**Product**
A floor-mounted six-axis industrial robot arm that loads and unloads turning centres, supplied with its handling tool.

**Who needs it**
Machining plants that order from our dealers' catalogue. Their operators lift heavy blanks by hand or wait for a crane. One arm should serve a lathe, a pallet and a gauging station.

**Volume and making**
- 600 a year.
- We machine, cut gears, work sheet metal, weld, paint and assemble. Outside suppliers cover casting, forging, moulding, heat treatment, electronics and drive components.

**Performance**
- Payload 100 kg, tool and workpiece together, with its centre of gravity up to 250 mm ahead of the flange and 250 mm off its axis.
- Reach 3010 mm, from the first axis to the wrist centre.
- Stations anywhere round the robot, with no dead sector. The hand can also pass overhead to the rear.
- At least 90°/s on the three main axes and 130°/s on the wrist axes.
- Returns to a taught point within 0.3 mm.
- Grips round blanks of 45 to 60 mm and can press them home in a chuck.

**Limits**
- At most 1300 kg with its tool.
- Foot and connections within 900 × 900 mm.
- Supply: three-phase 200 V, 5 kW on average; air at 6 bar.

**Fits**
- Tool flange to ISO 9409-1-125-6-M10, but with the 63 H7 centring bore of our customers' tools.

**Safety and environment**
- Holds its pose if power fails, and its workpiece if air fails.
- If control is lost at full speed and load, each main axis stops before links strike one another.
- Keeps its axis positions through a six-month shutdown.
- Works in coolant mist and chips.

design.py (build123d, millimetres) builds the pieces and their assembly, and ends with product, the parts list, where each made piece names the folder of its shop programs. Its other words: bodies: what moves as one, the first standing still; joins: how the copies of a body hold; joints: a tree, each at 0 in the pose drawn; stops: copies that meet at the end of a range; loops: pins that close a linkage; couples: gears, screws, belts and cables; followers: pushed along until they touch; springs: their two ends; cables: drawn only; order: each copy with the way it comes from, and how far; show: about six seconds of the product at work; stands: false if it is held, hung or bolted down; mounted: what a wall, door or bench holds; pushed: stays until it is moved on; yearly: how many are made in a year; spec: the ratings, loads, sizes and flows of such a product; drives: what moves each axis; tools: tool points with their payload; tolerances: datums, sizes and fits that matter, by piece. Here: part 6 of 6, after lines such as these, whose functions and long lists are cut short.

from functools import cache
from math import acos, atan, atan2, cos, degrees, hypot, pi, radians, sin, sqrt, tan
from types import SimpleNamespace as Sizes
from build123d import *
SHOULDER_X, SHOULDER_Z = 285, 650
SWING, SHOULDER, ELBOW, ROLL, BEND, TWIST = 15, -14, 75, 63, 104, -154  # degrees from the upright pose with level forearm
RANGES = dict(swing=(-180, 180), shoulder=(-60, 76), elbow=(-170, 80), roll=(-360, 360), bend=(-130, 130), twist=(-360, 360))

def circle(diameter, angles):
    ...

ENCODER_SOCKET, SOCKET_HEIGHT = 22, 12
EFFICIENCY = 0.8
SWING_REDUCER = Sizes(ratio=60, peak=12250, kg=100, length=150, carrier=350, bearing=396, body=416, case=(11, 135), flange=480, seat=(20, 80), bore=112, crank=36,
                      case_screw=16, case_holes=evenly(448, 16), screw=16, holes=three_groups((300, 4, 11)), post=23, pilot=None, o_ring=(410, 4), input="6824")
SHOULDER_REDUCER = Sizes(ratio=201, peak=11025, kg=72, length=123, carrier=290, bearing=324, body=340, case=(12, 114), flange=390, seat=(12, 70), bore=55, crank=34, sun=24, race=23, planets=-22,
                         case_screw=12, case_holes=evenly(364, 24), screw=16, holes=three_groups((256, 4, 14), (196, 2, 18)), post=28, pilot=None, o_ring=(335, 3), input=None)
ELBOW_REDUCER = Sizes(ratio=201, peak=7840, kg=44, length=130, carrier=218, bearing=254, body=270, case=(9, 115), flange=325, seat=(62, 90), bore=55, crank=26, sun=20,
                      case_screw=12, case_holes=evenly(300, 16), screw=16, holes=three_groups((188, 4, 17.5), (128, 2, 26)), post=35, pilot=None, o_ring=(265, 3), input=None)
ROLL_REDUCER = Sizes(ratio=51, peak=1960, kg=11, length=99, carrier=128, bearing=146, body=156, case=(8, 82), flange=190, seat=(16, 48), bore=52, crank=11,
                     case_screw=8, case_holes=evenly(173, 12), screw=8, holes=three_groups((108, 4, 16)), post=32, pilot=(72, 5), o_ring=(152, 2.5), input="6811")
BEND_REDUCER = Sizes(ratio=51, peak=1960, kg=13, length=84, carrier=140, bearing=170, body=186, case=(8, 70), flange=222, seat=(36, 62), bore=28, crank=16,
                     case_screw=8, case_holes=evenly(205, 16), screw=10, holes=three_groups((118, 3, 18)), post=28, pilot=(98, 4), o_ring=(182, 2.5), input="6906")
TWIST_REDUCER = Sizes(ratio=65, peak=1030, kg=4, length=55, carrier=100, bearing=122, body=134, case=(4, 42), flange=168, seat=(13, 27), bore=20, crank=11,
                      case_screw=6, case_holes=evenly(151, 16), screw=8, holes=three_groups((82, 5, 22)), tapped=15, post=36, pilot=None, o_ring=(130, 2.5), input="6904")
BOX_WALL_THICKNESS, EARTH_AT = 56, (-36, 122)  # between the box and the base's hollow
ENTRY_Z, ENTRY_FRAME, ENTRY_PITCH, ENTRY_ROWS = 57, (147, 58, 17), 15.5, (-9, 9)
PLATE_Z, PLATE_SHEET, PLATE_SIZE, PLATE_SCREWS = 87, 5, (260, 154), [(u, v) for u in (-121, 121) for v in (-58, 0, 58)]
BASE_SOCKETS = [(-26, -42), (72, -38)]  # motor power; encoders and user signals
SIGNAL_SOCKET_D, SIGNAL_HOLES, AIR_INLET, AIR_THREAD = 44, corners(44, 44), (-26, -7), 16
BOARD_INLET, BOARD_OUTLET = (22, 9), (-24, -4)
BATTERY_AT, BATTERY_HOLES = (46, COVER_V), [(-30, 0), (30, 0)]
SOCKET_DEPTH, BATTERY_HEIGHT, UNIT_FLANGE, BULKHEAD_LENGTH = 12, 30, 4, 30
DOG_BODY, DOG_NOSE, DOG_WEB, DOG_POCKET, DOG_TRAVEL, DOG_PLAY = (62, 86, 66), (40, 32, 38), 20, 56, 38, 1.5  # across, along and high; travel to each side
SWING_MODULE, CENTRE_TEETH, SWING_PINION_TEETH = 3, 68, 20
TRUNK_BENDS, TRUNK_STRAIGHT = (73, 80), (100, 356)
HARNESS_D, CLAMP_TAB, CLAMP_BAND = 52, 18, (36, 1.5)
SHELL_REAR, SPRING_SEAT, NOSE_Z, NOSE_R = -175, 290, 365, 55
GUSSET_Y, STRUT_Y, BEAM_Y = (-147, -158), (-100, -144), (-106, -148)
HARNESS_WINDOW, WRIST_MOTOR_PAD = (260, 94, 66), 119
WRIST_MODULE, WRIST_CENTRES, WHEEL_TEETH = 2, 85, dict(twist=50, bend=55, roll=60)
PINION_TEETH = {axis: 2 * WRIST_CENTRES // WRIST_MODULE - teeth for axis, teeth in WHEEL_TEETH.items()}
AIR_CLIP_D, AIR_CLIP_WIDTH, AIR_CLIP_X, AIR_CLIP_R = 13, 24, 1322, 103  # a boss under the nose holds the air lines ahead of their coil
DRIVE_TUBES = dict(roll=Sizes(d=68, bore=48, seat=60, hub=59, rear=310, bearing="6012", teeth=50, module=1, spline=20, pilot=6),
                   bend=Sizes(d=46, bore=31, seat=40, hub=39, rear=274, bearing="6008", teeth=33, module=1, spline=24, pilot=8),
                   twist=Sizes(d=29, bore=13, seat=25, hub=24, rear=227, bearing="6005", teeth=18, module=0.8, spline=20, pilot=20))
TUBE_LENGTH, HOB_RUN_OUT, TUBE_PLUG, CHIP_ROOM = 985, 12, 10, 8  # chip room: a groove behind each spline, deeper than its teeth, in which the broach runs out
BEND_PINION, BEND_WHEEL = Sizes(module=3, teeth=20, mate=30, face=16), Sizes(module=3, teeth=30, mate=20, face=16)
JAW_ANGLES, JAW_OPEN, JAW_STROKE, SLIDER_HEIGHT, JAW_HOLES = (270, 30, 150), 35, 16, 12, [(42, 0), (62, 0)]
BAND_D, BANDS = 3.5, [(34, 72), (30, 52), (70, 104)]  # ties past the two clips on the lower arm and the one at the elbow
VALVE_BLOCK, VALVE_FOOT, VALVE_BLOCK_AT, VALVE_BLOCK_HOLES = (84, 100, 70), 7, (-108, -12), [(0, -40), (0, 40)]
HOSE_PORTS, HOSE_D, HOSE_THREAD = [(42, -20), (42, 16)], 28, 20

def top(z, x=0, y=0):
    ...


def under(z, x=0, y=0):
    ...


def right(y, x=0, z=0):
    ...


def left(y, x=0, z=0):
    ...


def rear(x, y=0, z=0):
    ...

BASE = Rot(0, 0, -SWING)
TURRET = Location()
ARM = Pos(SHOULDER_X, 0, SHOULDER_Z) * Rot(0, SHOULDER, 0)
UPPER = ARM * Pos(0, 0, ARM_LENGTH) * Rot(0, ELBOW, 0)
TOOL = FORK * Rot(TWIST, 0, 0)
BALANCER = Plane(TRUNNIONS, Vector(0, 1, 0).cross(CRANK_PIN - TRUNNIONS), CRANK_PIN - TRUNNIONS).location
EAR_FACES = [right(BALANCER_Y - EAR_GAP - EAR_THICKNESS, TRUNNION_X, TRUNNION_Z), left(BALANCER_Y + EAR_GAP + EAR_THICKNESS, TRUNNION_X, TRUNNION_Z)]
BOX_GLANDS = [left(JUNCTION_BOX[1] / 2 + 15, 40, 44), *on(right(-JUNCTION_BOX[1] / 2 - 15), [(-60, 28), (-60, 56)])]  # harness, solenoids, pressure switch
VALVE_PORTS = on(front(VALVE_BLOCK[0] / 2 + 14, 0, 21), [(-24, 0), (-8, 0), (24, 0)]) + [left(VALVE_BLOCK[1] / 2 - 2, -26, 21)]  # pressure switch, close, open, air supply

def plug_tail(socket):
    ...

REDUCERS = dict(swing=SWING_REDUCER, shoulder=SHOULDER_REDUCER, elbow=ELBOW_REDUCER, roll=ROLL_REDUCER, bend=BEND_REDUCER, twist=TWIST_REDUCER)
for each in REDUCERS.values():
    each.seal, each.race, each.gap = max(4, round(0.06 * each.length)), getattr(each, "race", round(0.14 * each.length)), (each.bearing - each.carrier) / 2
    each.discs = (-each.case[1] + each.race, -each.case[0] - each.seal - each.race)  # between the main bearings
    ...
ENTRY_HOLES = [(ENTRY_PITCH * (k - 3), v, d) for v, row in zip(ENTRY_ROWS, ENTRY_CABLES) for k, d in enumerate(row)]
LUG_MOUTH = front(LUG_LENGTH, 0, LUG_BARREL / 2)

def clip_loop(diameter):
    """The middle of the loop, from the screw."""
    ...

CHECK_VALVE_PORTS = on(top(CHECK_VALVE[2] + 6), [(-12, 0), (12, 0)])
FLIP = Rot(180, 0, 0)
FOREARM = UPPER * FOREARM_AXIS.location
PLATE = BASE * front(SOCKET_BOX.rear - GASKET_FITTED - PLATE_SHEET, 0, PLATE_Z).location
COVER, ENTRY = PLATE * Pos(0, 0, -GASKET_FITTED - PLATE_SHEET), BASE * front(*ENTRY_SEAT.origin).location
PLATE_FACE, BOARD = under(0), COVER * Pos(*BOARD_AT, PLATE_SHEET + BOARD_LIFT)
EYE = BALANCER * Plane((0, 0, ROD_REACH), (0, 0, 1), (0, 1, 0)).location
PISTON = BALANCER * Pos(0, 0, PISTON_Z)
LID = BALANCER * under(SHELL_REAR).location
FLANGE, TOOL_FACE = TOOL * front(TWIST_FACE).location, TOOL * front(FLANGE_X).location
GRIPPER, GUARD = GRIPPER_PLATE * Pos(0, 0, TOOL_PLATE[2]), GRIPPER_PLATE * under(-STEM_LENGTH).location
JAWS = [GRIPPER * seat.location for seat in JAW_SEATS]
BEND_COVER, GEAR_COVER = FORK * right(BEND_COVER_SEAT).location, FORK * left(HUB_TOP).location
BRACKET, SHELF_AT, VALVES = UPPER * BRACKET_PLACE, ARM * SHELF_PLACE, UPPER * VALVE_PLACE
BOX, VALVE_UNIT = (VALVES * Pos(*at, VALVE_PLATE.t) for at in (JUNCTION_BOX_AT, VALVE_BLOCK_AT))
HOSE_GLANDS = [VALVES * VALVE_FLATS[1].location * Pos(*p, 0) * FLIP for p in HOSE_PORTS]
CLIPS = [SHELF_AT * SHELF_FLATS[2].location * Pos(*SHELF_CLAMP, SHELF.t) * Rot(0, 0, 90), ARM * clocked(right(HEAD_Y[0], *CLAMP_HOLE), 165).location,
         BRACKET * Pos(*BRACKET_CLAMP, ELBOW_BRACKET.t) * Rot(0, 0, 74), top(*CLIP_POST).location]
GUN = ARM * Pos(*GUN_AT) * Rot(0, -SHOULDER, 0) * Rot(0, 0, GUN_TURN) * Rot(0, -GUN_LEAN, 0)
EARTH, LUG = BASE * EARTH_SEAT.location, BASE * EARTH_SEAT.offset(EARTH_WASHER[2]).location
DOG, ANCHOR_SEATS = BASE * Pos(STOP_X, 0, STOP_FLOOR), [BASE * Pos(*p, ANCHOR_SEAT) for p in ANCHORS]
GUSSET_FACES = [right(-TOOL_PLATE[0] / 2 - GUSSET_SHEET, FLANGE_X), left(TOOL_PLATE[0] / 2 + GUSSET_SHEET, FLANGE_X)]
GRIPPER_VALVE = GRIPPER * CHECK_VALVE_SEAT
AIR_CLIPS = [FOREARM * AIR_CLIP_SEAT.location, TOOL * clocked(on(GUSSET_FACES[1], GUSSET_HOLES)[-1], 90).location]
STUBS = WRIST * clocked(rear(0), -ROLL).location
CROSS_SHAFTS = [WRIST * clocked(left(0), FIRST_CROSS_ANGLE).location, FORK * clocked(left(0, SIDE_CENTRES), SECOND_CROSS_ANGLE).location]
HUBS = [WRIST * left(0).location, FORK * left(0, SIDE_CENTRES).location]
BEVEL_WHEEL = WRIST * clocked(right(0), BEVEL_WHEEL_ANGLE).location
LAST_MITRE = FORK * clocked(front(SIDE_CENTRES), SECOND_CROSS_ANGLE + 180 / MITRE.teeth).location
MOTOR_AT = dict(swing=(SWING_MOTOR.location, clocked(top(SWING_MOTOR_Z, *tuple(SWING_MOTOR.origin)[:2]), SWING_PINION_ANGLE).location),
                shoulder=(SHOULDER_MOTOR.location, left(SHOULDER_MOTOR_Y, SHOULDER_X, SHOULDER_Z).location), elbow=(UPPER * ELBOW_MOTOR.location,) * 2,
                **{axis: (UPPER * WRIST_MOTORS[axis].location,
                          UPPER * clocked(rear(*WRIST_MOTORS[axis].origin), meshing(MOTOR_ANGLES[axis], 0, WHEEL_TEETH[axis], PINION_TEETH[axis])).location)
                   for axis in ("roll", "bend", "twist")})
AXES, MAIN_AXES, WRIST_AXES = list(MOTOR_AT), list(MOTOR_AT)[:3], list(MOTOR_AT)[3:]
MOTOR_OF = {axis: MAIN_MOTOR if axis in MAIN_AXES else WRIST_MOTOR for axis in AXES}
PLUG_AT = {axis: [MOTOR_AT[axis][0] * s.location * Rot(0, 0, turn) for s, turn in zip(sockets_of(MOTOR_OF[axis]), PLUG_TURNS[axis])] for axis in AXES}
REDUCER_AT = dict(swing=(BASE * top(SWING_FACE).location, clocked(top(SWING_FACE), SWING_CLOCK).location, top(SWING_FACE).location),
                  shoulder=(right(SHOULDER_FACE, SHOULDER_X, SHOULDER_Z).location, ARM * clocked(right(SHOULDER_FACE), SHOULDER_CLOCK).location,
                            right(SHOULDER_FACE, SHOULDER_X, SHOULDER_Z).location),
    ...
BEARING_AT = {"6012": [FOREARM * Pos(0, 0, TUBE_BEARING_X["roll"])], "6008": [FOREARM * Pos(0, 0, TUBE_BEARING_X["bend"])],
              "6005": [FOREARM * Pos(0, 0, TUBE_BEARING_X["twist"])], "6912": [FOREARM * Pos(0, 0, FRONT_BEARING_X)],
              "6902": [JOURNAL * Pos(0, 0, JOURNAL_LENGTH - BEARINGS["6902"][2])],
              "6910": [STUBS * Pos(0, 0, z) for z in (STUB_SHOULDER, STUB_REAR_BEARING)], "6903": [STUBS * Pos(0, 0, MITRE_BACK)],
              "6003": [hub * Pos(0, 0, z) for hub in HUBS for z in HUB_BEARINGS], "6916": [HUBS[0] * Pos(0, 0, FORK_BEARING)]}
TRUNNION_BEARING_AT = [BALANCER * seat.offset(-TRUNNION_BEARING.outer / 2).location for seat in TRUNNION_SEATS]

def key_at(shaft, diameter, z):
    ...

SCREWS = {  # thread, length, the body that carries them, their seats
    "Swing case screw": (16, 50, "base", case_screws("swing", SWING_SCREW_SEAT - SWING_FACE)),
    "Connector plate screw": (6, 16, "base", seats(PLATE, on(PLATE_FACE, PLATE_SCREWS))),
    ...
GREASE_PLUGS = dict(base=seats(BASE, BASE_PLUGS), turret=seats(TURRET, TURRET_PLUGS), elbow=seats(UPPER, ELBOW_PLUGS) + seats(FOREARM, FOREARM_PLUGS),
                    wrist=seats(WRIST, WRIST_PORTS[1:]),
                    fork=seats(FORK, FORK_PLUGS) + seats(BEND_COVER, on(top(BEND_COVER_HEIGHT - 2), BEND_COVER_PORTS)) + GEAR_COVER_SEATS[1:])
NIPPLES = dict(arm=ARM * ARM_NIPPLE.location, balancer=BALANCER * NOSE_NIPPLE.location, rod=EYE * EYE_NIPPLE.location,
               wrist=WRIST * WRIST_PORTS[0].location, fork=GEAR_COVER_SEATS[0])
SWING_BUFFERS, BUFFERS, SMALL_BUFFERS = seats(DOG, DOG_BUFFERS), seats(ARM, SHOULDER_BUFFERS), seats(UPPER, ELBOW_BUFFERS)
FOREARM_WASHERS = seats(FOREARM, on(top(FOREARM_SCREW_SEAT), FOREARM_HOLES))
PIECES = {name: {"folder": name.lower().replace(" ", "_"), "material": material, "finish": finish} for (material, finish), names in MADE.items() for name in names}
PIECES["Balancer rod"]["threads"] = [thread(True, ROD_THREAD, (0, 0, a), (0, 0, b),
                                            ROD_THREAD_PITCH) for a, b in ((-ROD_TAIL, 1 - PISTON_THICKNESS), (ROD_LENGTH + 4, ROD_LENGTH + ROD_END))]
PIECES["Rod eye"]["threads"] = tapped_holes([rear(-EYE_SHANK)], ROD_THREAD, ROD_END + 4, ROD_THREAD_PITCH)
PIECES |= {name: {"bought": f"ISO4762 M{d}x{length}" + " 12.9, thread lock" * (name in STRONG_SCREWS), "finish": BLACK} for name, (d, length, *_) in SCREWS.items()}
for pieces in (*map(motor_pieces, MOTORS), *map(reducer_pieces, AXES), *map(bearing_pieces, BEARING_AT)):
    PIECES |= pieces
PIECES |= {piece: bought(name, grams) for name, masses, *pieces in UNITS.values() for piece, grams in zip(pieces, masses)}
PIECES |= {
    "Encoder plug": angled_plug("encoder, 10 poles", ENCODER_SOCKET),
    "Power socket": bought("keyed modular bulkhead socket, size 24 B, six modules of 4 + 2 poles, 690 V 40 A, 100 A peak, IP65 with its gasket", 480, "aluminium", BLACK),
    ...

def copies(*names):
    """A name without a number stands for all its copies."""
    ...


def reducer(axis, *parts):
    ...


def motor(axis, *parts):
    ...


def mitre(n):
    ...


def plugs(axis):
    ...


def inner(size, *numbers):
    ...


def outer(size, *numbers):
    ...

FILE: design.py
CASE, CARRIER = ("case", "outer race", "seal"), ("carrier", "inner race", "disc", "crank", "input bearing outer ring")
INPUT, STATOR = ("input gear", "input bearing inner ring"), ("stator", "brake", "encoder")
GREASED = [(body, place) for body, places in GREASE_PLUGS.items() for place in places]
LINKS = {
    "base": ["Base", "Cable tube", "Guard bush", "Connector plate", "Battery cover", "Power socket", "Signal socket", "Air inlet", "Air inlet nut", "Battery board", "Standoff",
             "Battery", "Earth washer", "Earth lug", "Plate gasket", "Cover gasket", "Cable entry", "Stop rail", "Anchor bolt", "Anchor washer", "Swing O-ring",
             *reducer("swing", *CASE)],
    "stop dog": ["Stop dog", "Swing buffer"],
    "turret": ["Turret", "Turret stay", "Swing dowel", "Cable tube seal", "Input seal-1", "Trunnion", "Harness clip-4", "Shoulder O-ring",
               *inner("trunnion", 1, 2), *reducer("swing", *CARRIER), *reducer("shoulder", *CASE),
               *[copy for axis in AXES[:2] for copy in motor(axis, *STATOR) + plugs(axis)]],
    "arm": ["Lower arm", "Access plug-1", "Access plug-2", "Crank pin", "Eye spacer", "Pin support", "Harness shelf", "Buffer-1", "Buffer-2",
            "Harness clip-1", "Harness clip-2", "Clip nut-1", *inner("eye"),
            *reducer("shoulder", *CARRIER), *reducer("elbow", *CARRIER)],
    "elbow": ["Elbow housing", "Eye bolt", "Forearm", "Forearm dowel", "Forearm washer", "Input seal-2", "Elbow buffer", "Air line clip-1", "Roll tube seal", "Elbow bracket",
              "Harness clip-3", "Clip nut-2", "Valve plate", "Junction box", "Junction box lid", "Valve block", "Hose gland", "Hose gland nut",
              "Bearing retainer", "Roll wheel seal", "Elbow O-ring", "Roll O-ring", *outer("6012"), *outer("6912"), *outer("6902"),
              *reducer("elbow", *CASE), *reducer("roll", *CASE), *[copy for axis in AXES[2:] for copy in motor(axis, *STATOR) + plugs(axis)]],
    "wrist": ["Wrist base", "Bearing hub-1", *outer("6910", 1, 2), *outer("6003", 1, 2), *inner("6916"), *reducer("roll", *CARRIER), *reducer("bend", *CARRIER)],
    "fork": ["Wrist fork", "Bearing hub-2", "Fork seal", "Fork circlip", "Bend cover", "Gear cover", "Bend O-ring", "Twist O-ring",
             *outer("6003", 3, 4), *outer("6916"), *reducer("bend", *CASE), *reducer("twist", *CASE)],
    "flange": ["Tool flange", "Flange cap", "Flange dowel", "Tool dowel", "Tool plate", "Edge dowel", "Gripper plate", "Tool gusset", "Gripper", "Gripper check valve",
               "Pusher stem", "Tool disc", "Tool nose", "Nose plate", "Air line clip-2", *reducer("twist", *CARRIER)],
    **{f"jaw {n}": [f"Gripper slider-{n}", f"Jaw-{n}", f"Jaw screw-{2 * n - 1}", f"Jaw screw-{2 * n}"] for n in (1, 2, 3)},
    "balancer": ["Balancer housing", "Balancer lid", "Lid cap", "Access plug-3", "Access plug-4", "Guide bush", "Rod wiper", "Outer spring", "Inner spring", *outer("trunnion", 1, 2)],
    "rod": ["Balancer rod", "Piston", "Piston nut", "Rod eye", *outer("eye")],
    "blow gun": ["Blow gun"],
    "swing input": ["Centre gear", *reducer("swing", *INPUT)],
    "swing rotor": ["Swing pinion", "Swing end washer", *motor("swing", "rotor")],
    **{f"{axis} rotor": motor(axis, "rotor") + reducer(axis, *INPUT) for axis in ("shoulder", "elbow")},
    "roll rotor": ["Roll pinion", "Pinion journal", *inner("6902"), *motor("roll", "rotor")],
    **{f"{axis} rotor": [f"{axis.title()} pinion", f"Pinion washer-{n}", *motor(axis, "rotor")] for n, axis in enumerate(WRIST_AXES[1:], 1)},
    "roll shaft": ["Roll wheel", "Roll tube", "Wheel key-1", "Bend wheel seal", "Bend circlip", *inner("6012"), *inner("6912"), *outer("6008"), *reducer("roll", *INPUT)],
    "bend shaft": ["Bend wheel", "Bend tube", "Wheel key-2", "Twist wheel seal", "Twist circlip", "Bend stub", "Bevel pinion", "Bevel pinion key", "Bevel pinion shim", *inner("6008"),
                   *outer("6005"), *inner("6910", 1, 2), *outer("6903"), *outer("HK1712")],
    "twist shaft": ["Twist wheel", "Twist tube", "Tube plug", "Wheel key-3", "Twist stub", *mitre(1), *inner("6005"), *inner("6903"), *inner("HK1712")],
    "bend input": ["Bevel wheel", "Bevel wheel key", "Bevel wheel shim", "Bevel wheel washer", *reducer("bend", *INPUT)],
    **{f"{word} cross shaft": [f"Cross shaft-{n}", *mitre(n + 1), f"Side gear-{n}", f"Side gear key-{n}", f"Side gear washer-{n}", *inner("6003", 2 * n - 1, 2 * n)]
       for n, word in enumerate(("first", "second"), 1)},
    "twist input": [*mitre(4), *reducer("twist", *INPUT)],
}
BODIES = {body: copies(*names, *[name for name, screw in SCREWS.items() if screw[2] == body], *[f"Grease plug-{n}" for n, plug in enumerate(GREASED, 1) if plug[0] == body],
                       *[f"Grease nipple-{n}" for n, owner in enumerate(NIPPLES, 1) if owner == body]) for body, names in LINKS.items()}
# Liquid sealant closes the motor flanges, carrier faces, covers, cable tube, forearm spigot, plugs and every screw that ends in a grease room or the socket box, and thread lock holds the rod in its eye;
PRESSED = {  # what is pressed into or onto each piece
    "Balancer lid-1": ["Lid cap"], "Cable tube-1": ["Guard bush"], "Swing reducer carrier-1": ["Swing dowel"],
    "Turret-1": ["Cable tube seal", "Input seal-1"], "Lower arm-1": ["Crank pin"], "Crank pin-1": inner("eye"), "Elbow housing-1": ["Input seal-2", "Forearm dowel"],
    "Balancer housing-1": ["Guide bush", *outer("trunnion", 1, 2)], "Guide bush-1": ["Rod wiper"], "Rod eye-1": outer("eye"),
    "Forearm-1": ["Roll tube seal", *outer("6012")], "Bearing retainer-1": ["Roll wheel seal"], "Roll pinion-1": ["Pinion journal"], "Pinion journal-1": inner("6902"),
    "Roll tube-1": ["Roll wheel", *inner("6012"), *inner("6912")], "Bend tube-1": ["Bend wheel", *inner("6008")], "Twist tube-1": ["Twist wheel", "Tube plug", *inner("6005")],
    "Roll wheel-1": ["Bend wheel seal", *outer("6008")], "Bend wheel-1": ["Twist wheel seal", *outer("6005")],
    "Bend stub-1": ["Bevel pinion", *inner("6910", 1, 2), *outer("HK1712")], "Bevel pinion-1": outer("6903"), "Twist stub-1": ["Mitre gear-1"],
    "Cross shaft-1": ["Mitre gear-2", "Side gear-1", *inner("6003", 1, 2)], "Cross shaft-2": ["Mitre gear-3", "Side gear-2", *inner("6003", 3, 4)],
    "Wrist fork-1": ["Fork seal", *outer("6916")], "Bend reducer input gear-1": ["Bevel wheel"], "Twist reducer input gear-1": ["Mitre gear-4"],
    "Twist reducer carrier-1": ["Flange dowel"], "Tool flange-1": ["Tool dowel", "Flange cap"], "Tool plate-1": ["Edge dowel"],
}


def point(place, x=0, y=0, z=0):
    return [round(v, 3) for v in (place * Pos(x, y, z)).position]


def way(place, sign=1):
    return [round(sign * v, 6) for v in Plane(place).z_dir]


def hinge(name, parent, place, sign=1, moves=None):
    joint = {"name": name, "type": "hinge", "on": parent, "moves": moves or name, "at": point(place), "axis": way(place, sign)}
    if name in RANGES:
        joint["range"] = [end - POSE[name] for end in RANGES[name]]
    return joint


def geared(follows, drive, ratio, *pair, **more):
    return {"follows": follows, "drive": drive, "ratio": ratio, "between": copies(*pair), **more}


def reduced(follows, axis, ratio):
    return geared(follows, axis, ratio, *reducer(axis, "input gear", "crank")[:2], unit=True)


POSE = dict(swing=SWING, shoulder=SHOULDER, elbow=ELBOW, roll=ROLL, bend=BEND, twist=TWIST)
SWING_STAGE, BEVEL_STAGE = CENTRE_TEETH / SWING_PINION_TEETH, BEND_WHEEL.teeth / BEND_PINION.teeth
SPUR_STAGES = {axis: WHEEL_TEETH[axis] / PINION_TEETH[axis] for axis in WRIST_AXES}
# Where the input turns with the carrier, a reducer gives one turn less than its ratio.
RATIOS = dict(swing=(SWING_REDUCER.ratio - 1) * SWING_STAGE, shoulder=SHOULDER_REDUCER.ratio, elbow=ELBOW_REDUCER.ratio, roll=ROLL_REDUCER.ratio * SPUR_STAGES["roll"],
              bend=(BEND_REDUCER.ratio - 1) * BEVEL_STAGE * SPUR_STAGES["bend"], twist=TWIST_REDUCER.ratio * SPUR_STAGES["twist"])
SPEEDS = dict(swing=110, shoulder=110, elbow=110, roll=175, bend=150, twist=240)
JOINTS = [
    hinge("swing", "base", REDUCER_AT["swing"][0], moves="turret"), hinge("shoulder", "turret", REDUCER_AT["shoulder"][0], -1, "arm"),
    hinge("elbow", "arm", REDUCER_AT["elbow"][0], -1),
    hinge("roll", "elbow", REDUCER_AT["roll"][0], moves="wrist"), hinge("bend", "wrist", REDUCER_AT["bend"][0], moves="fork"),
    hinge("twist", "fork", REDUCER_AT["twist"][0], moves="flange"),
    hinge("balancer", "turret", BALANCER * left(0).location),
    {"name": "stop dog", "type": "slide", "on": "base", "moves": "stop dog", "at": point(DOG, z=DOG_BODY[2] / 2), "axis": way(SWING_BUFFERS[0]), "range": [-DOG_TRAVEL, DOG_TRAVEL]},
    {"name": "rod", "type": "slide", "on": "balancer", "moves": "rod", "at": point(BALANCER, z=NOSE_Z), "axis": way(BALANCER)},
    hinge("swing input", "turret", REDUCER_AT["swing"][2]),
    *[hinge(f"{axis} rotor", "turret" if axis in AXES[:2] else "elbow", MOTOR_AT[axis][1]) for axis in AXES],
    hinge("roll shaft", "elbow", BEARING_AT["6012"][0]), hinge("bend shaft", "elbow", BEARING_AT["6008"][0]), hinge("twist shaft", "elbow", BEARING_AT["6005"][0]),
    hinge("bend input", "fork", REDUCER_AT["bend"][2]), hinge("twist input", "fork", REDUCER_AT["twist"][2]),
    hinge("first cross shaft", "fork", BEARING_AT["6003"][0]), hinge("second cross shaft", "fork", BEARING_AT["6003"][2]),
    hinge("blow gun", "arm", GUN) | {"slack": True},  # it dangles on its hose; only its coupling's swivel is a joint
    *[{"name": f"jaw {n}", "type": "slide", "on": "flange", "moves": f"jaw {n}", "at": point(jaw), "axis": way(jaw * rear(0).location),
       "range": [0, JAW_STROKE], "holds_by": "load"} for n, jaw in enumerate(JAWS, 1)],
]
# The wrist is coupled: the bend shaft also turns with the roll, and the twist shaft with the roll and the bend, and the controller allows for it.
COUPLES = [
    reduced("swing input", "swing", SWING_REDUCER.ratio - 1), geared("swing rotor", "swing input", -SWING_STAGE, "Swing pinion", "Centre gear"),
    reduced("shoulder rotor", "shoulder", SHOULDER_REDUCER.ratio), reduced("elbow rotor", "elbow", -ELBOW_REDUCER.ratio),
    reduced("roll shaft", "roll", ROLL_REDUCER.ratio),
    reduced("bend input", "bend", -BEND_REDUCER.ratio),
    # The bevel wheel runs in the wrist, but its turns are counted from the fork, whose own turn is folded into this ratio
    geared("bend shaft", "bend input", -BEVEL_STAGE * (1 - 1 / BEND_REDUCER.ratio), "Bevel pinion", "Bevel wheel"),
    reduced("twist input", "twist", TWIST_REDUCER.ratio), geared("second cross shaft", "twist input", -1, "Mitre gear-3", "Mitre gear-4"),
    geared("first cross shaft", "second cross shaft", -1, "Side gear-1", "Side gear-2"), geared("twist shaft", "first cross shaft", 1, "Mitre gear-1", "Mitre gear-2"),
    *[geared(f"{axis} rotor", f"{axis} shaft", SPUR_STAGES[axis], f"{axis.title()} pinion", f"{axis.title()} wheel") for axis in WRIST_AXES],
]
DRIVES = [{"joint": axis, "by": motor(axis, "stator", "rotor"), "rated": round(MOTOR_OF[axis].torque * RATIOS[axis] * EFFICIENCY),
           "peak": min(round(MOTOR_OF[axis].peak * RATIOS[axis] * EFFICIENCY), REDUCERS[axis].peak), "speed": SPEEDS[axis], "brake": True,
           **({"with": dict(bend="roll", twist="bend")[axis]} if axis in ("bend", "twist") else {})} for axis in AXES]


# ================================================================ order of assembly
def put(names, place=None, travel=0, sign=1):
    """One step, from along the place's z."""
    names = [names] if isinstance(names, str) else names
    return {"put": [copy for name in names for copy in ([name] if name[0] == "@" else copies(name))], **({"from": way(place, sign), "travel": travel} if place else {})}


def screwed(*names):
    return [put(name, SCREWS[name][3][0], SCREWS[name][1] + 5) for name in names]


def brought_beside(name, places, lift, axis):
    """Screws or washers round a tube, which are brought in from the side."""
    outward = [place.position - (axis * Pos(0, 0, (axis.inverse() * place).position.Z)).position for place in places]
    return [{"put": [copy], "path": [way(axis, lift), list(2 * side)]} for copy, side in zip(copies(name), outward)]


def screwed_beside(name, axis):
    return brought_beside(name, SCREWS[name][3], SCREWS[name][1] + 5, axis)


def screwed_round(name, side):
    """Screws that point at the base, which are brought in from this side."""
    _, length, _, places = SCREWS[name]
    return {"put": copies(name), "path": [way(places[0], length + 30), way(side, 400)]}


def group(name, steps, place=None, travel=0, sign=1):
    return [{"group": name, "steps": steps}, put("@" + name, place, travel, sign)]


def bearing(size, number, place, travel, sign=1):
    return put(inner(size, number) + outer(size, number), place, travel, sign)


def keyed(name, shaft):
    return put(name, key_at(shaft, 0, 0), 10)


def shimmed(names, shaft, sign=-1):
    """A bevel gear goes on after its shim and its key, and before its washer and screw."""
    return [put(names[0], shaft, 30, sign), keyed(names[1], shaft), *[put(name, shaft, 30, sign) for name in names[2:]]]


def ringed(axis):
    return [put(reducer(axis)), put(f"{axis.title()} O-ring", REDUCER_AT[axis][0], 40, -1)]


def plugged(axis):
    return [put(name, place, 20) for name, place in zip(plugs(axis), PLUG_AT[axis])]


def motor_with_pinion(axis, *washer):
    """The roll pinion has its journal in place of a washer."""
    place = MOTOR_AT[axis][1]
    ends = [put(washer, place, 10, -1)] if washer else [put("Pinion journal", place, 25, -1), bearing("6902", 1, place, 15, -1)]
    return group(f"{axis} motor", [put(motor(axis)), put(f"{axis.title()} pinion", place, 90, -1), *ends, *screwed(f"{axis.title()} end screw")], place, 140)


def motor_in_line(axis, seal):
    place = MOTOR_AT[axis][0]
    return [put(seal, place, 20), put(motor(axis), place, 90), *screwed(f"{axis.title()} motor screw", f"{axis.title()} end screw"), *plugged(axis)]


def drive_shaft(axis):
    name = axis.title()
    steps = [put(f"{name} tube"), bearing(DRIVE_TUBES[axis].bearing, 1, FOREARM, 60, -1), keyed(f"Wheel key-{WRIST_AXES.index(axis) + 1}", FOREARM)]
    closing = [put(f"{name} wheel seal", FOREARM, 50, -1)]
    if axis == "roll":
        closing = [bearing("6912", 1, FOREARM, 90), put("Roll tube seal", FOREARM, 80),
                   *group("retainer", [put("Bearing retainer"), *closing], FOREARM, 40, -1), *screwed("Retainer screw, thread lock")]
    else:
        closing.insert(0, put(f"{name} circlip", FOREARM, 50, -1))
    return [*group(f"{axis} shaft", steps, FOREARM, TUBE_LENGTH + 30, -1), *closing, put(f"{name} wheel", FOREARM, 50, -1)]


def cross_hub(n, word):
    hub = HUBS[n - 1]
    steps = [put(f"Bearing hub-{n}"), bearing("6003", 2 * n - 1, hub, 20, -1), put(f"Cross shaft-{n}", hub, 100), bearing("6003", 2 * n, hub, 40),
             *shimmed(mitre(n + 1), CROSS_SHAFTS[n - 1]), keyed(f"Side gear key-{n}", CROSS_SHAFTS[n - 1])]
    return [*group(f"hub {n}", steps, hub, 100), *screwed(f"{word} hub screw")]


def side_gear(n, word):
    return [put(f"Side gear-{n}", HUBS[n - 1], 30), put(f"Side gear washer-{n}", HUBS[n - 1], 10), *screwed(f"{word} side gear screw, thread lock")]


UP, SIDE = Location(), right(0).location
ORDER = [
    *group("base", [put("Base"), put("Earth washer", EARTH, 10), put("Earth lug", EARTH, 10), *screwed("Earth screw"),
                    *group("stop dog", [put("Stop dog"), *[put(f"Swing buffer-{n}", place, 50) for n, place in enumerate(SWING_BUFFERS, 1)]], UP, 80),
                    put("Stop rail", UP, 40), *screwed("Stop rail screw")]),
    put("Anchor washer", UP, 20), put("Anchor bolt", UP, 70),
    *group("cable tube", [put("Cable tube"), put("Guard bush-1", UP, 20, -1)], UP, 130), *screwed("Cable tube screw, thread lock"),
    *group("swing reducer", [*ringed("swing"), put("Swing dowel", UP, 25)], UP, 240),
    *screwed("Swing case screw"), put("Centre gear", UP, 70), *screwed("Centre gear screw"),
    put("Turret", UP, 100), *screwed("Turret screw"),
    put("Cable tube seal", UP, 30), put("Guard bush-2", UP, 20),
    put("Harness clip-4", UP, 20), *screwed("Turret clip screw, thread lock"),
    *motor_with_pinion("swing", "Swing end washer"), *screwed("Swing motor screw"), *plugged("swing"),
    *group("shoulder reducer", ringed("shoulder"), SIDE, 150), *screwed("Shoulder case screw"), *motor_in_line("shoulder", "Input seal-1"),
    {"put": ["Turret stay-1"], "path": [way(SIDE, -10), way(UP, 250)]}, *screwed("Stay screw"),
    *group("lower arm", [put("Lower arm"), put("Buffer-1", BUFFERS[0], 20), put("Buffer-2", BUFFERS[1], 20),
                         put("Crank pin", SIDE, 130), *screwed("Crank pin screw, thread lock")], SIDE, 80), *screwed("Arm hub screw"),
    {"group": "rod", "steps": [put("Rod eye"), bearing("eye", 1, EYE, 50), put("Balancer rod", BALANCER, 40, -1)]},
    {"put": ["@rod"], "path": [way(SIDE, 86), way(BALANCER, -700)]}, put("Eye spacer", SIDE, 40), put("Pin support", SIDE, 40), *screwed("Pin support screw"),
    # The springs go in at their free length; long bolts draw the lid home, and the jack screws press the piston on until it meets the rod's shoulder. Here they go in as fitted
    *group("balancer", [
        put("Balancer housing"), put("Guide bush", BALANCER, 80), put("Rod wiper", BALANCER, 20), *[bearing("trunnion", n, place, 30) for n, place in enumerate(TRUNNION_BEARING_AT, 1)],
        put("Outer spring", BALANCER, 480, -1), put("Inner spring", BALANCER, 480, -1), put("Piston", BALANCER, 120, -1),
        put("Balancer lid", LID, 20), *screwed("Lid screw")], BALANCER, 620, -1),
    *[put(f"Trunnion-{n}", ear.location, 60) for n, ear in enumerate(EAR_FACES, 1)], *screwed("Near trunnion screw", "Far trunnion screw"),
    put("Piston nut", LID, 110), put(["Lid cap", "Access plug-3", "Access plug-4"], LID, 20),

    *group("elbow", [put("Elbow housing"), *group("elbow reducer", ringed("elbow"), SIDE, 70), *screwed("Elbow case screw"),
                     *[put(f"Elbow buffer-{n}", place, 20) for n, place in enumerate(SMALL_BUFFERS, 1)], put(["Eye bolt", "Forearm dowel"], FOREARM, 25),
                     *motor_in_line("elbow", "Input seal-2")], SIDE, 100, -1), *screwed("Arm head screw"), put(["Access plug-1", "Access plug-2"], SIDE, 20),
    *group("forearm", [put("Forearm"), *[step for axis in WRIST_AXES for step in drive_shaft(axis)], put("Tube plug", FOREARM, 15, -1)], FOREARM, 120),
    *brought_beside("Forearm washer", FOREARM_WASHERS, 5, FOREARM), *screwed_beside("Forearm screw", FOREARM),
    *motor_with_pinion("roll"), *motor_with_pinion("bend", "Pinion washer-1"), *motor_with_pinion("twist", "Pinion washer-2"),
    *screwed("Wrist motor screw"), *[step for axis in WRIST_AXES for step in plugged(axis)],
    *group("wrist base", [
        put("Wrist base"),
        *group("stubs", [put("Bend stub"), bearing("6910", 1, STUBS, 40, -1), bearing("6910", 2, STUBS, 200),
                         bearing("HK1712", 1, STUBS, 30), *shimmed(["Bevel pinion shim", "Bevel pinion key", "Bevel pinion"], STUBS),
                         put("Twist stub", STUBS, 400, -1), bearing("6903", 1, STUBS, 30, -1), *shimmed(mitre(1), STUBS)], STUBS, 180),
        *group("roll reducer", ringed("roll"), STUBS, 220), *screwed("Roll carrier screw")], FOREARM, 180), *screwed_beside("Roll case screw", FOREARM),
    *group("fork", [put("Wrist fork"), *cross_hub(2, "Second"), *group("twist reducer", [*ringed("twist"), put("Flange dowel", FLANGE, 10), *shimmed(mitre(4), LAST_MITRE)], FLANGE, 60),
                    *screwed("Twist case screw")], FLANGE, 200),
    *cross_hub(1, "First"), put("Fork seal", HUBS[0], 50), bearing("6916", 1, HUBS[0], 45), put("Fork circlip", HUBS[0], 30),
    *side_gear(1, "First"), *side_gear(2, "Second"),
    put("Gear cover", GEAR_COVER, 40), *screwed("Gear cover screw"),
    *group("bend reducer", [*ringed("bend"), *shimmed([f"Bevel wheel{part}" for part in (" shim", " key", "", " washer", " screw, thread lock")], BEVEL_WHEEL)],
           BEVEL_WHEEL, 80),
    screwed_round("Bend carrier screw", FLANGE * FLIP),
    put("Bend cover", BEND_COVER, 40), screwed_round("Bend cover screw", FLANGE * FLIP),
    *group("tool flange", [put("Tool flange"), put("Flange cap", FLANGE, 25), put("Tool dowel", FLANGE, 15)], FLANGE, 10), *screwed("Flange screw"),
    *group("tool plate", [put("Tool plate"), put("Edge dowel", GRIPPER, 20)], FLANGE, 25), *screwed("Tool screw"),
    put("Gripper plate", GRIPPER, 25), put("Pusher stem", GUARD, 10), *screwed("Gripper plate screw"),
    *[put(f"Tool gusset-{n}", TOOL * face.location, 10) for n, face in enumerate(GUSSET_FACES, 1)], *screwed("Near gusset screw", "Far gusset screw"),
    *[put(f"Air line clip-{n}", place, 20) for n, place in enumerate(AIR_CLIPS, 1)], *screwed("Forearm clip screw, thread lock", "Tool clip screw, thread lock"),
    put(["Gripper", "Gripper slider", "Gripper check valve"], GRIPPER, 10),
    *screwed("Gripper screw"), put("Jaw", GRIPPER, 10), *screwed("Jaw screw"),
    put("Tool disc", GUARD, 10), put("Tool nose", GUARD, 20), *screwed("Nose screw"),
    put("Nose plate", GUARD, 20), *screwed("Nose plate screw, thread lock"),
    put("Harness shelf", SIDE, 20), *screwed("Shelf screw, thread lock"), put(["Harness clip-1", "Harness clip-2"], SIDE, 20),
    *screwed("Lower clip screw", "Upper clip screw, thread lock"), put("Clip nut-1", SIDE, 15, -1), put("Blow gun", GUN, 20, -1),
    *group("elbow bracket", [put("Elbow bracket"), put("Harness clip-3", CLIPS[2], 20), *screwed("Elbow clip screw"), put("Clip nut-2", CLIPS[2], 15)],
           FOREARM, 15), *screwed("Bracket screw, thread lock"),
    *group("valve plate", [put("Valve plate"), put("Hose gland", HOSE_GLANDS[0], 20), put("Hose gland nut", HOSE_GLANDS[0], 15, -1)], VALVES, 20),
    *screwed("Valve plate screw, thread lock"),
    put(["Junction box", "Valve block"], VALVES, 30), *screwed("Box screw", "Valve block screw"), put("Junction box lid", VALVES, 20), *screwed("Box lid screw"),
    # The entry frame is closed round the cables outside, and goes in with them through the socket box.
    put("Cable entry", PLATE, 110, -1), *screwed("Cable entry screw"), put("Plate gasket", PLATE, 20, -1),
    *group("connector plate", [put("Connector plate"), put(["Power socket", "Signal socket", "Air inlet"], PLATE, 30, -1),
                               *screwed("Socket screw"), put("Air inlet nut", PLATE, 20)], PLATE, 50, -1), *screwed("Connector plate screw"), put("Cover gasket", PLATE, 20, -1),
    *group("battery cover", [put("Battery cover"), put(["Standoff", "Battery"], PLATE, 20), *screwed("Standoff screw", "Battery screw"),
                             put("Battery board", PLATE, 10), *screwed("Board screw")], PLATE, 50, -1), *screwed("Battery cover screw"),
    *[put(f"Grease plug-{n}", place, 12) for n, (_, place) in enumerate(GREASED, 1) if n != 2], {"put": ["Grease plug-2"], "path": [way(UP, 30), way(SIDE, 350)]},
    *[put(f"Grease nipple-{n}", place, 10) for n, place in enumerate(NIPPLES.values(), 1)],
]

# ================================================================ cables
def run(body, frame, points):
    """Stations of a cable: the body that holds it, the point, and its heading if that is given."""
    return [(body, (frame * Pos(*p[:3])).position, (frame * Pos(*p[3:])).position - frame.position if p[3:] else None) for p in points]


def headed(stations):
    """Where no heading is given, it lies between those to the two neighbours."""
    legs = [(b[1] - a[1]).normalized() for a, b in zip(stations, stations[1:])]
    return [(body, at, (heading or before + after).normalized()) for (body, at, heading), before, after in zip(stations, [legs[0], *legs], [*legs, legs[-1]])]


def beside(stations, across, radius, angle):
    """The stations of one cable in a bundle."""
    shifted = []
    for body, at, heading in stations:
        across = (across - heading * across.dot(heading)).normalized()
        shifted.append((body, at + across.rotate(Axis((0, 0, 0), heading), angle) * radius, heading))
    return shifted


def cable(d, finish, stations):
    return {"d": d, "finish": finish, "through": [[body, [round(v, 1) for v in at], [round(v, 3) for v in heading]] for body, at, heading in headed(stations)]}


def into(body, place, lead=0):
    """Ends a cable on a face; with a lead, it starts there."""
    return run(body, place, [(0, 0, 0, 0, 0, 1 if lead else -1)])


def quarter(radius):
    """Stations round a right-angled bend: how far along the first heading and across it, and the heading in the same terms."""
    return [(radius * s, radius * (1 - c), c, s) for c, s in circle(2, (0, 30, 60, 90))]


TRUNK = [*run("base", BASE, [(u - TRUNK_BENDS[0], 0, TRUNK_STRAIGHT[0] - TRUNK_BENDS[0] + v, du, 0, dv) for u, v, du, dv in quarter(TRUNK_BENDS[0])]),
         *run("turret", TURRET, [(0, 0, TRUNK_STRAIGHT[1], 0, 0, 1)])]
CREST = run("turret", TURRET, [(0, -v, TRUNK_STRAIGHT[1] + u, 0, -dv, du) for u, v, du, dv in quarter(TRUNK_BENDS[1])[1:]])
HARNESS = headed([*TRUNK, *CREST,
                  *run("turret", TURRET, [(0, -166, 417), (9, -257, 402), (19, -310, 425), (33, -346, 478), (74, -348, 592), (150, -365, 730)]),
                  *run("arm", CLIPS[0], [(*clip_loop(HARNESS_D), 0, 1, 0)]), *run("arm", ARM, [(-16, -392, 400), (-74, -385, 490), (-102, -372, 616), (-80, -352, 715)]),
                  *run("arm", CLIPS[1], [(*clip_loop(HARNESS_D), 0, -1, 0)]),
                  *run("arm", ARM, [(-102, -368, 950), (-120, -378, 1055), (-75, -380, 1128), (5, -376, 1144)]),
                  *run("elbow", CLIPS[2], [(*clip_loop(HARNESS_D), 0, -1, 0)]),
                  *run("elbow", UPPER, [(228, -328, 107), (261, -210, 100), *[(HARNESS_WINDOW[0], y, HARNESS_WINDOW[1], 0, 1, 0) for y in (STRUT_Y[1] - 4, -68)]])])
SOCKETS = [PLATE * Pos(*at, SOCKET_DEPTH) for at in BASE_SOCKETS]
AIR = PLATE * Pos(*AIR_INLET, 16)
TAILS = {axis: [place * plug_tail(d).location for place, d in zip(PLUG_AT[axis], (MOTOR_OF[axis].power_socket, ENCODER_SOCKET))] for axis in AXES}
CORE, RIM = [(8.2, 120 * k) for k in range(3)], [(20.3, 360 * k / 11) for k in range(11)]  # places in the sleeve: radius and angle
MODULES = [(15 * (2.5 - k), 0) for k in range(6)]
LEADS = [  # hole in the entry frame, socket and the place on it, place in the bundle, the way on from the bundle, and the end
    (5, 0, MODULES[0], CORE[0], [(25, 33, 425), (64, 88, 481)], TAILS["swing"][0]),
    (13, 1, (14, 0), RIM[0], [(10, 32, 425), (26, 62, 525), (20, 96, 590)], TAILS["swing"][1]),
    (3, 0, MODULES[2], CORE[2], [(46, 26, 426), (123, 142, 454), (160, 185, 540)], TAILS["shoulder"][0]),
    (12, 1, (9, -11), RIM[10], [(65, 31, 402), (112, 152, 405), (190, 270, 520)], TAILS["shoulder"][1]),
    (4, 0, MODULES[1], CORE[1], [(255, 50, 62), (226, 176, 30), (154, 189, 9)], TAILS["elbow"][0]),
    (11, 1, (9, 11), RIM[1], [(275, 50, 62), (235, 216, 25), (130, 256, 3)], TAILS["elbow"][1]),
    (2, 0, MODULES[3], RIM[5], [(250, 10, 78), (190, 70, 69), (139, 87, 89)], TAILS["roll"][0]),
    (10, 1, (-3, 14), RIM[2], [(240, 50, 50), (150, 118, 86), (69, 92, 93)], TAILS["roll"][1]),
    (1, 0, MODULES[4], RIM[7], [(262, 30, 78), (215, 130, 100), (140, 156, 190)], TAILS["bend"][0]),
    (9, 1, (-3, -14), RIM[9], [(262, 60, 60), (170, 165, 105), (58, 145, 200)], TAILS["bend"][1]),
    (0, 0, MODULES[5], RIM[6], [(275, 40, 75), (200, 150, 115), (110, 188, 215), (76, 165, 340), (65, 60, 392), (48, -41, 395)], TAILS["twist"][0]),
    (8, 1, (-13, -6), RIM[8], [(280, 50, 55), (180, 180, 120), (70, 188, 240), (42, 150, 345), (40, 60, 372)], TAILS["twist"][1]),
    (6, 1, (-13, 6), RIM[3], [(275, 30, 88), (265, 150, 190), (245, 176, 350), (229, 150, 421)], BOX * BOX_GLANDS[0].location),
    (7, None, (0, 0), RIM[4], [(285, 20, 80), (295, 140, 200), (315, 160, 335), (340, 122, 402)], VALVE_UNIT * VALVE_PORTS[3].location),
]


def lead(hole, socket, pin, slot, onward, end):
    (u, v, d), far = ENTRY_HOLES[hole], end.position.Z > SHOULDER_Z + 200
    body, frame, bundle = ("elbow", UPPER, HARNESS) if far else ("turret", TURRET, HARNESS[:len(TRUNK)])
    start = into("base", AIR if socket is None else SOCKETS[socket] * Pos(*pin), 1) + run("base", ENTRY, [(u, v, z, 0, 0, 1) for z in (-ENTRY_FRAME[2], BOX_WALL_THICKNESS)])
    return cable(d, BLUE if socket is None else "black rubber", start + beside(bundle, Vector(*way(BASE * left(0).location)), *slot) + run(body, frame, onward) + into(body, end))


PALE, BLUE = "#c9c9cc plastic", "#2f62b5 plastic"
COIL = [(262 + u, -100 - 1.3 * k, 465 + v) for k, (u, v) in enumerate(circle(184, range(-60, -880, -45)))]
HOSE = [(625, 4, 398), (800, -32, 362), (985, -72, 348), (1160, -108, 332), (1335, -150, 312), (1440, -200, 300), (1555, -300, 285), (1622, -322, 262), (1640, -280, 222),
        (1575, -228, 222), (1445, -162, 268), (1338, -122, 288), (1165, -78, 312), (990, -42, 330), (805, 0, 345), (630, 40, 392)]
SLEEVE = headed(into("elbow", HOSE_GLANDS[0] * Pos(0, 0, BULKHEAD_LENGTH), 1) + run("elbow", UPPER, HOSE) + into("elbow", HOSE_GLANDS[1] * Pos(0, 0, BULKHEAD_LENGTH)))
TIE = [(1372, -98, 262), *[(1378 + 2.4 * k, -152 + u, 294 + v) for k, (u, v) in enumerate(circle(84, range(-100, -820, -60)))], (1380, -84, 305)]


def sleeve_tie(clip, distance):
    """A tie round the harness's sleeve, this far past a clip."""
    k = min(range(len(HARNESS)), key=lambda i: (HARNESS[i][1] - clip.position).length)
    (body, start, first), (_, end, last) = HARNESS[k:k + 2]
    place = Edge.make_spline([start, end], [first, last]).location_at(distance, PositionMode.LENGTH)
    return cable(BAND_D, PALE, run(body, place, [(u, v, 0, -v, u, 0) for u, v in circle(HARNESS_D + 1, range(0, 361, 90))]))


AIR_COIL = Sizes(d=48, turns=15, pitch=12.5, start=(1342, 62, 118), along=(-0.3, 0.85, -0.45))  # twin spiral hose behind the forearm's nose
AIR_SLEEVES = [SLEEVE[:12], [(body, at, -heading) for body, at, heading in SLEEVE[:11:-1]]]  # both end open at the tie


def air_line(sleeve, port, side):
    """Out of its black sleeve and under the roll reducer to the clip on the forearm, then in a coil to the clip on the tool."""
    coil, (x, _, z) = AIR_COIL, clip_loop(AIR_CLIP_D)
    rise, axis = coil.pitch / 2 / pi, UPPER * Plane(coil.start, Vector(coil.along).cross(Vector(-1, 0, 0)), coil.along).location
    turns = [(u, v, coil.pitch * (k / 6 + (1 + side) / 4), -v, u, rise) for k, (u, v) in enumerate(circle(coil.d, range(0, 360 * coil.turns + 1, 60)))]
    return cable(6, PALE, sleeve + run("elbow", UPPER, [(1388 + 4 * side, -124, 235), (1362 + 4 * side, -66, 160)]) + run("elbow", AIR_CLIPS[0], [(x + 3 * side, 0, z, 0, -1, 0)])
                 + run("elbow", UPPER, [(1322 + 3 * side, 50, 141)]) + run("elbow", axis, turns)
                 + run("flange", GRIPPER, [(96, 128 + 3 * side, 30 + 3 * side)]) + run("flange", AIR_CLIPS[1], [(x + 3 * side, 0, z, 0, -1, 0)])
                 + run("flange", GRIPPER, [(-50, 98, 20 + 3 * side), (-108, 30, 34 + 3 * side), (-138 + 4 * side, -32 - 11 * side, 36 + 3 * side), (-118 + 6 * side, -58 - 12 * side, 28)])
                 + into("flange", GRIPPER_VALVE * port.location))


# Supply: the controller's cabinet, which is left out, takes three-phase 200 V, 5 kVA. It holds six servo amplifiers, the 24 V 10 A supply of brakes and valves, the 5 V 2 A
# supply of the encoders and the two-channel stop circuit, whose contactors cut the amplifiers and drop the brakes.
# Power socket: amplifiers 1 to 3 (40 A rated, 100 A peak) feed the swing, shoulder and elbow motors by 14 mm cables of 4 x 6 + 2 x 0.75 mm2; amplifiers 4 to 6 (12 A, 34 A peak)
# feed the roll, bend and twist motors by 10 mm cables of 4 x 1.5 + 2 x 0.75 mm2. The thin pair in each opens that motor's brake (24 V, 1 A at most); one core is the earth.
# Signal socket: six 7 mm cables of three screened pairs (5 V, serial data, 3.6 V backup) reach the encoders, and a 9 mm cable of 12 x 0.5 mm2 the junction box and its five valves.
# All are torsion cables for 450 degrees in half a metre. They lie loose and greased in the cable tube, where the swing twists their straight 256 mm by 700 degrees a metre,
# and bend under and over it with five of their diameters or more. From the clip on the turret to the elbow, a cloth sleeve is wrapped round them.
# Backup: the 3.6 V battery feeds the six encoders, 1 mA at most, through the diodes of the battery board, whose lead is long enough to lay the battery cover aside.
# Earth: a 6 mm2 wire joins the power socket to a screw of its own in the base.
# From the junction box, the cream cable feeds the solenoids and the coiled one the pressure switch.
# Air: 6 bar go from the inlet through the harness to the valves, with a branch to the blow gun; one valve opens and closes the gripper by two 6 mm lines.
# If the supply fails or a line bursts, the check valve on the gripper keeps the air in it, and its spring keeps the jaws shut.
# They cross the wrist as a twin spiral hose of 2.3 m, clipped at both ends, which stretches to 1.8 m: 0.45 for the straight wrist, and 0.6 for a whole turn of roll or twist each.
CABLES = [
    *[lead(*each) for each in LEADS],
    cable(3, "black rubber", into("base", COVER * top(PLATE_SHEET + BATTERY_HEIGHT, *BATTERY_AT).location,
                                  1) + run("base", COVER, [(10, 42, 54)]) + into("base", BOARD * Pos(*BOARD_INLET, 8))),
    cable(3, "black rubber", into("base", BOARD * Pos(*BOARD_OUTLET, 8), 1) + run("base", PLATE, [(-66, 46, 52), (-20, 56, 66), (50, 52, 66), (82, 18, 58)])
          + into("base", SOCKETS[1])),
    cable(5, "#9bb52a plastic", into("base", SOCKETS[0] * Pos(-50, 10), 1) + run("base", PLATE, [(-84, 4, 68)]) + into("base", LUG * LUG_MOUTH.location)),
    cable(HARNESS_D, "#77746c rubber", HARNESS[len(TRUNK + CREST) - 1:-1]),
    *[sleeve_tie(clip, distance) for clip, distances in zip(CLIPS, BANDS) for distance in distances],
    cable(8, PALE, into("elbow", VALVE_UNIT * VALVE_PORTS[0].location,
                        1) + run("elbow", UPPER, [(452, -42, 428), (420, -92, 440), *COIL, (140, -84, 452)]) + into("elbow", BOX * BOX_GLANDS[2].location)),
    cable(11, "#e2dcc4 plastic", into("elbow", BOX * BOX_GLANDS[1].location,
                                      1) + run("elbow", UPPER, [(150, -105, 405), (190, -135, 398), (245, -135, 457), (300, -110, 540), (350, -45, 520)])
          + into("elbow", VALVE_UNIT * Pos(-20, -27, VALVE_BLOCK[2]))),
    *[cable(8, BLUE, into("elbow", VALVE_UNIT * VALVE_PORTS[port].location, 1) + into("elbow", gland * under(-16).location)) for port, gland in zip((1, 2), HOSE_GLANDS)],
    *[cable(HOSE_D, "#1c1d20 rubber", sleeve) for sleeve in AIR_SLEEVES],
    cable(9, "#1c1d20 rubber", run("elbow", UPPER, TIE)),
    *[air_line(*each) for each in zip(AIR_SLEEVES, CHECK_VALVE_PORTS[::-1], (1, -1))],
    cable(10, BLUE, run("arm", CLIPS[0], [(*clip_loop(HARNESS_D), 0, 1,
                                           0)]) + run("arm", ARM, [(-40, -394, 348), (-109, -398, 328), (-168, -408, 294)]) + into("blow gun", GUN)),
]


def reach(seconds, *pose):
    """Each axis from its zero."""
    return {"move": {axis: angle - POSE[axis] for axis, angle in zip(AXES, pose)}, "seconds": seconds}


def grip(stroke):
    return {"move": {f"jaw {n}": stroke for n in (1, 2, 3)}, "seconds": 0.3}


CYCLE = [reach(1, 15, -10, 30, 0, -20, -154), reach(1.1, -80, -6, 30, 0, -24, -180),
         reach(0.7, -80, 14, 41, 0, -55, -180), grip(JAW_STROKE), reach(0.7, -80, -14, 20, 0, -6, -180),  # down to a workpiece, and up with it
         reach(1.9, 105, -8, 25, 0, -17, -90), reach(0.6, 105, 12, 5, 0, -17, -90), grip(0),  # round to the lathe, and in to its chuck
         reach(0.6, 105, -10, 30, 0, -20, -154), reach(1.2, *POSE.values())]

product = {
    "name": "Six-axis handling robot, 100 kg at 3010 mm",
    "yearly": 600,
    "pieces": PIECES,
    "bodies": BODIES,
    "joins": [[copy, piece, "press"] for piece, names in PRESSED.items() for copy in copies(*names)]
    + [[*copies(clip, bore), "snap"] for clip, bore in (("Fork circlip", "Wrist fork"), ("Bend circlip", "Roll wheel"), ("Twist circlip", "Bend wheel"))],
    "joints": JOINTS,
    "loops": [{"between": ["rod", "arm"], "at": point(EYE), "axis": way(EYE)}],
    "couples": COUPLES,
    "stops": [{"joint": "stop dog", "at": at, "between": [buffer, "Base-1"]} for at, buffer in ((DOG_TRAVEL, "Swing buffer-1"), (-DOG_TRAVEL, "Swing buffer-2"))],
    "followers": [{"joint": "stop dog", "between": ["Stop dog-1", "Turret-1"], "pushed": True}],
    "springs": [{"copy": name, "from": ["rod", point(PISTON)], "to": ["balancer", point(BALANCER, z=SPRING_SEAT)]} for name in copies("Outer spring", "Inner spring")],
    "drives": DRIVES,
    "tools": [{"on": "Tool flange-1", "at": point(TOOL_FACE), "payload_kg": 100}],  # tool and workpiece together
    "cables": CABLES,
    "order": ORDER,
    "show": CYCLE,
    "stands": False,
    "mounted": copies("Base", "Anchor bolt"),
    "tolerances": {"together": [["Tool plate", "Gripper plate"]]},  # the edge dowels' holes are reamed through both
    "spec": {"grams": 1124000 + 29000, "volts": 200, "watts": 5000, "mates": [["Tool flange-1", "PCD 125"]]},
}
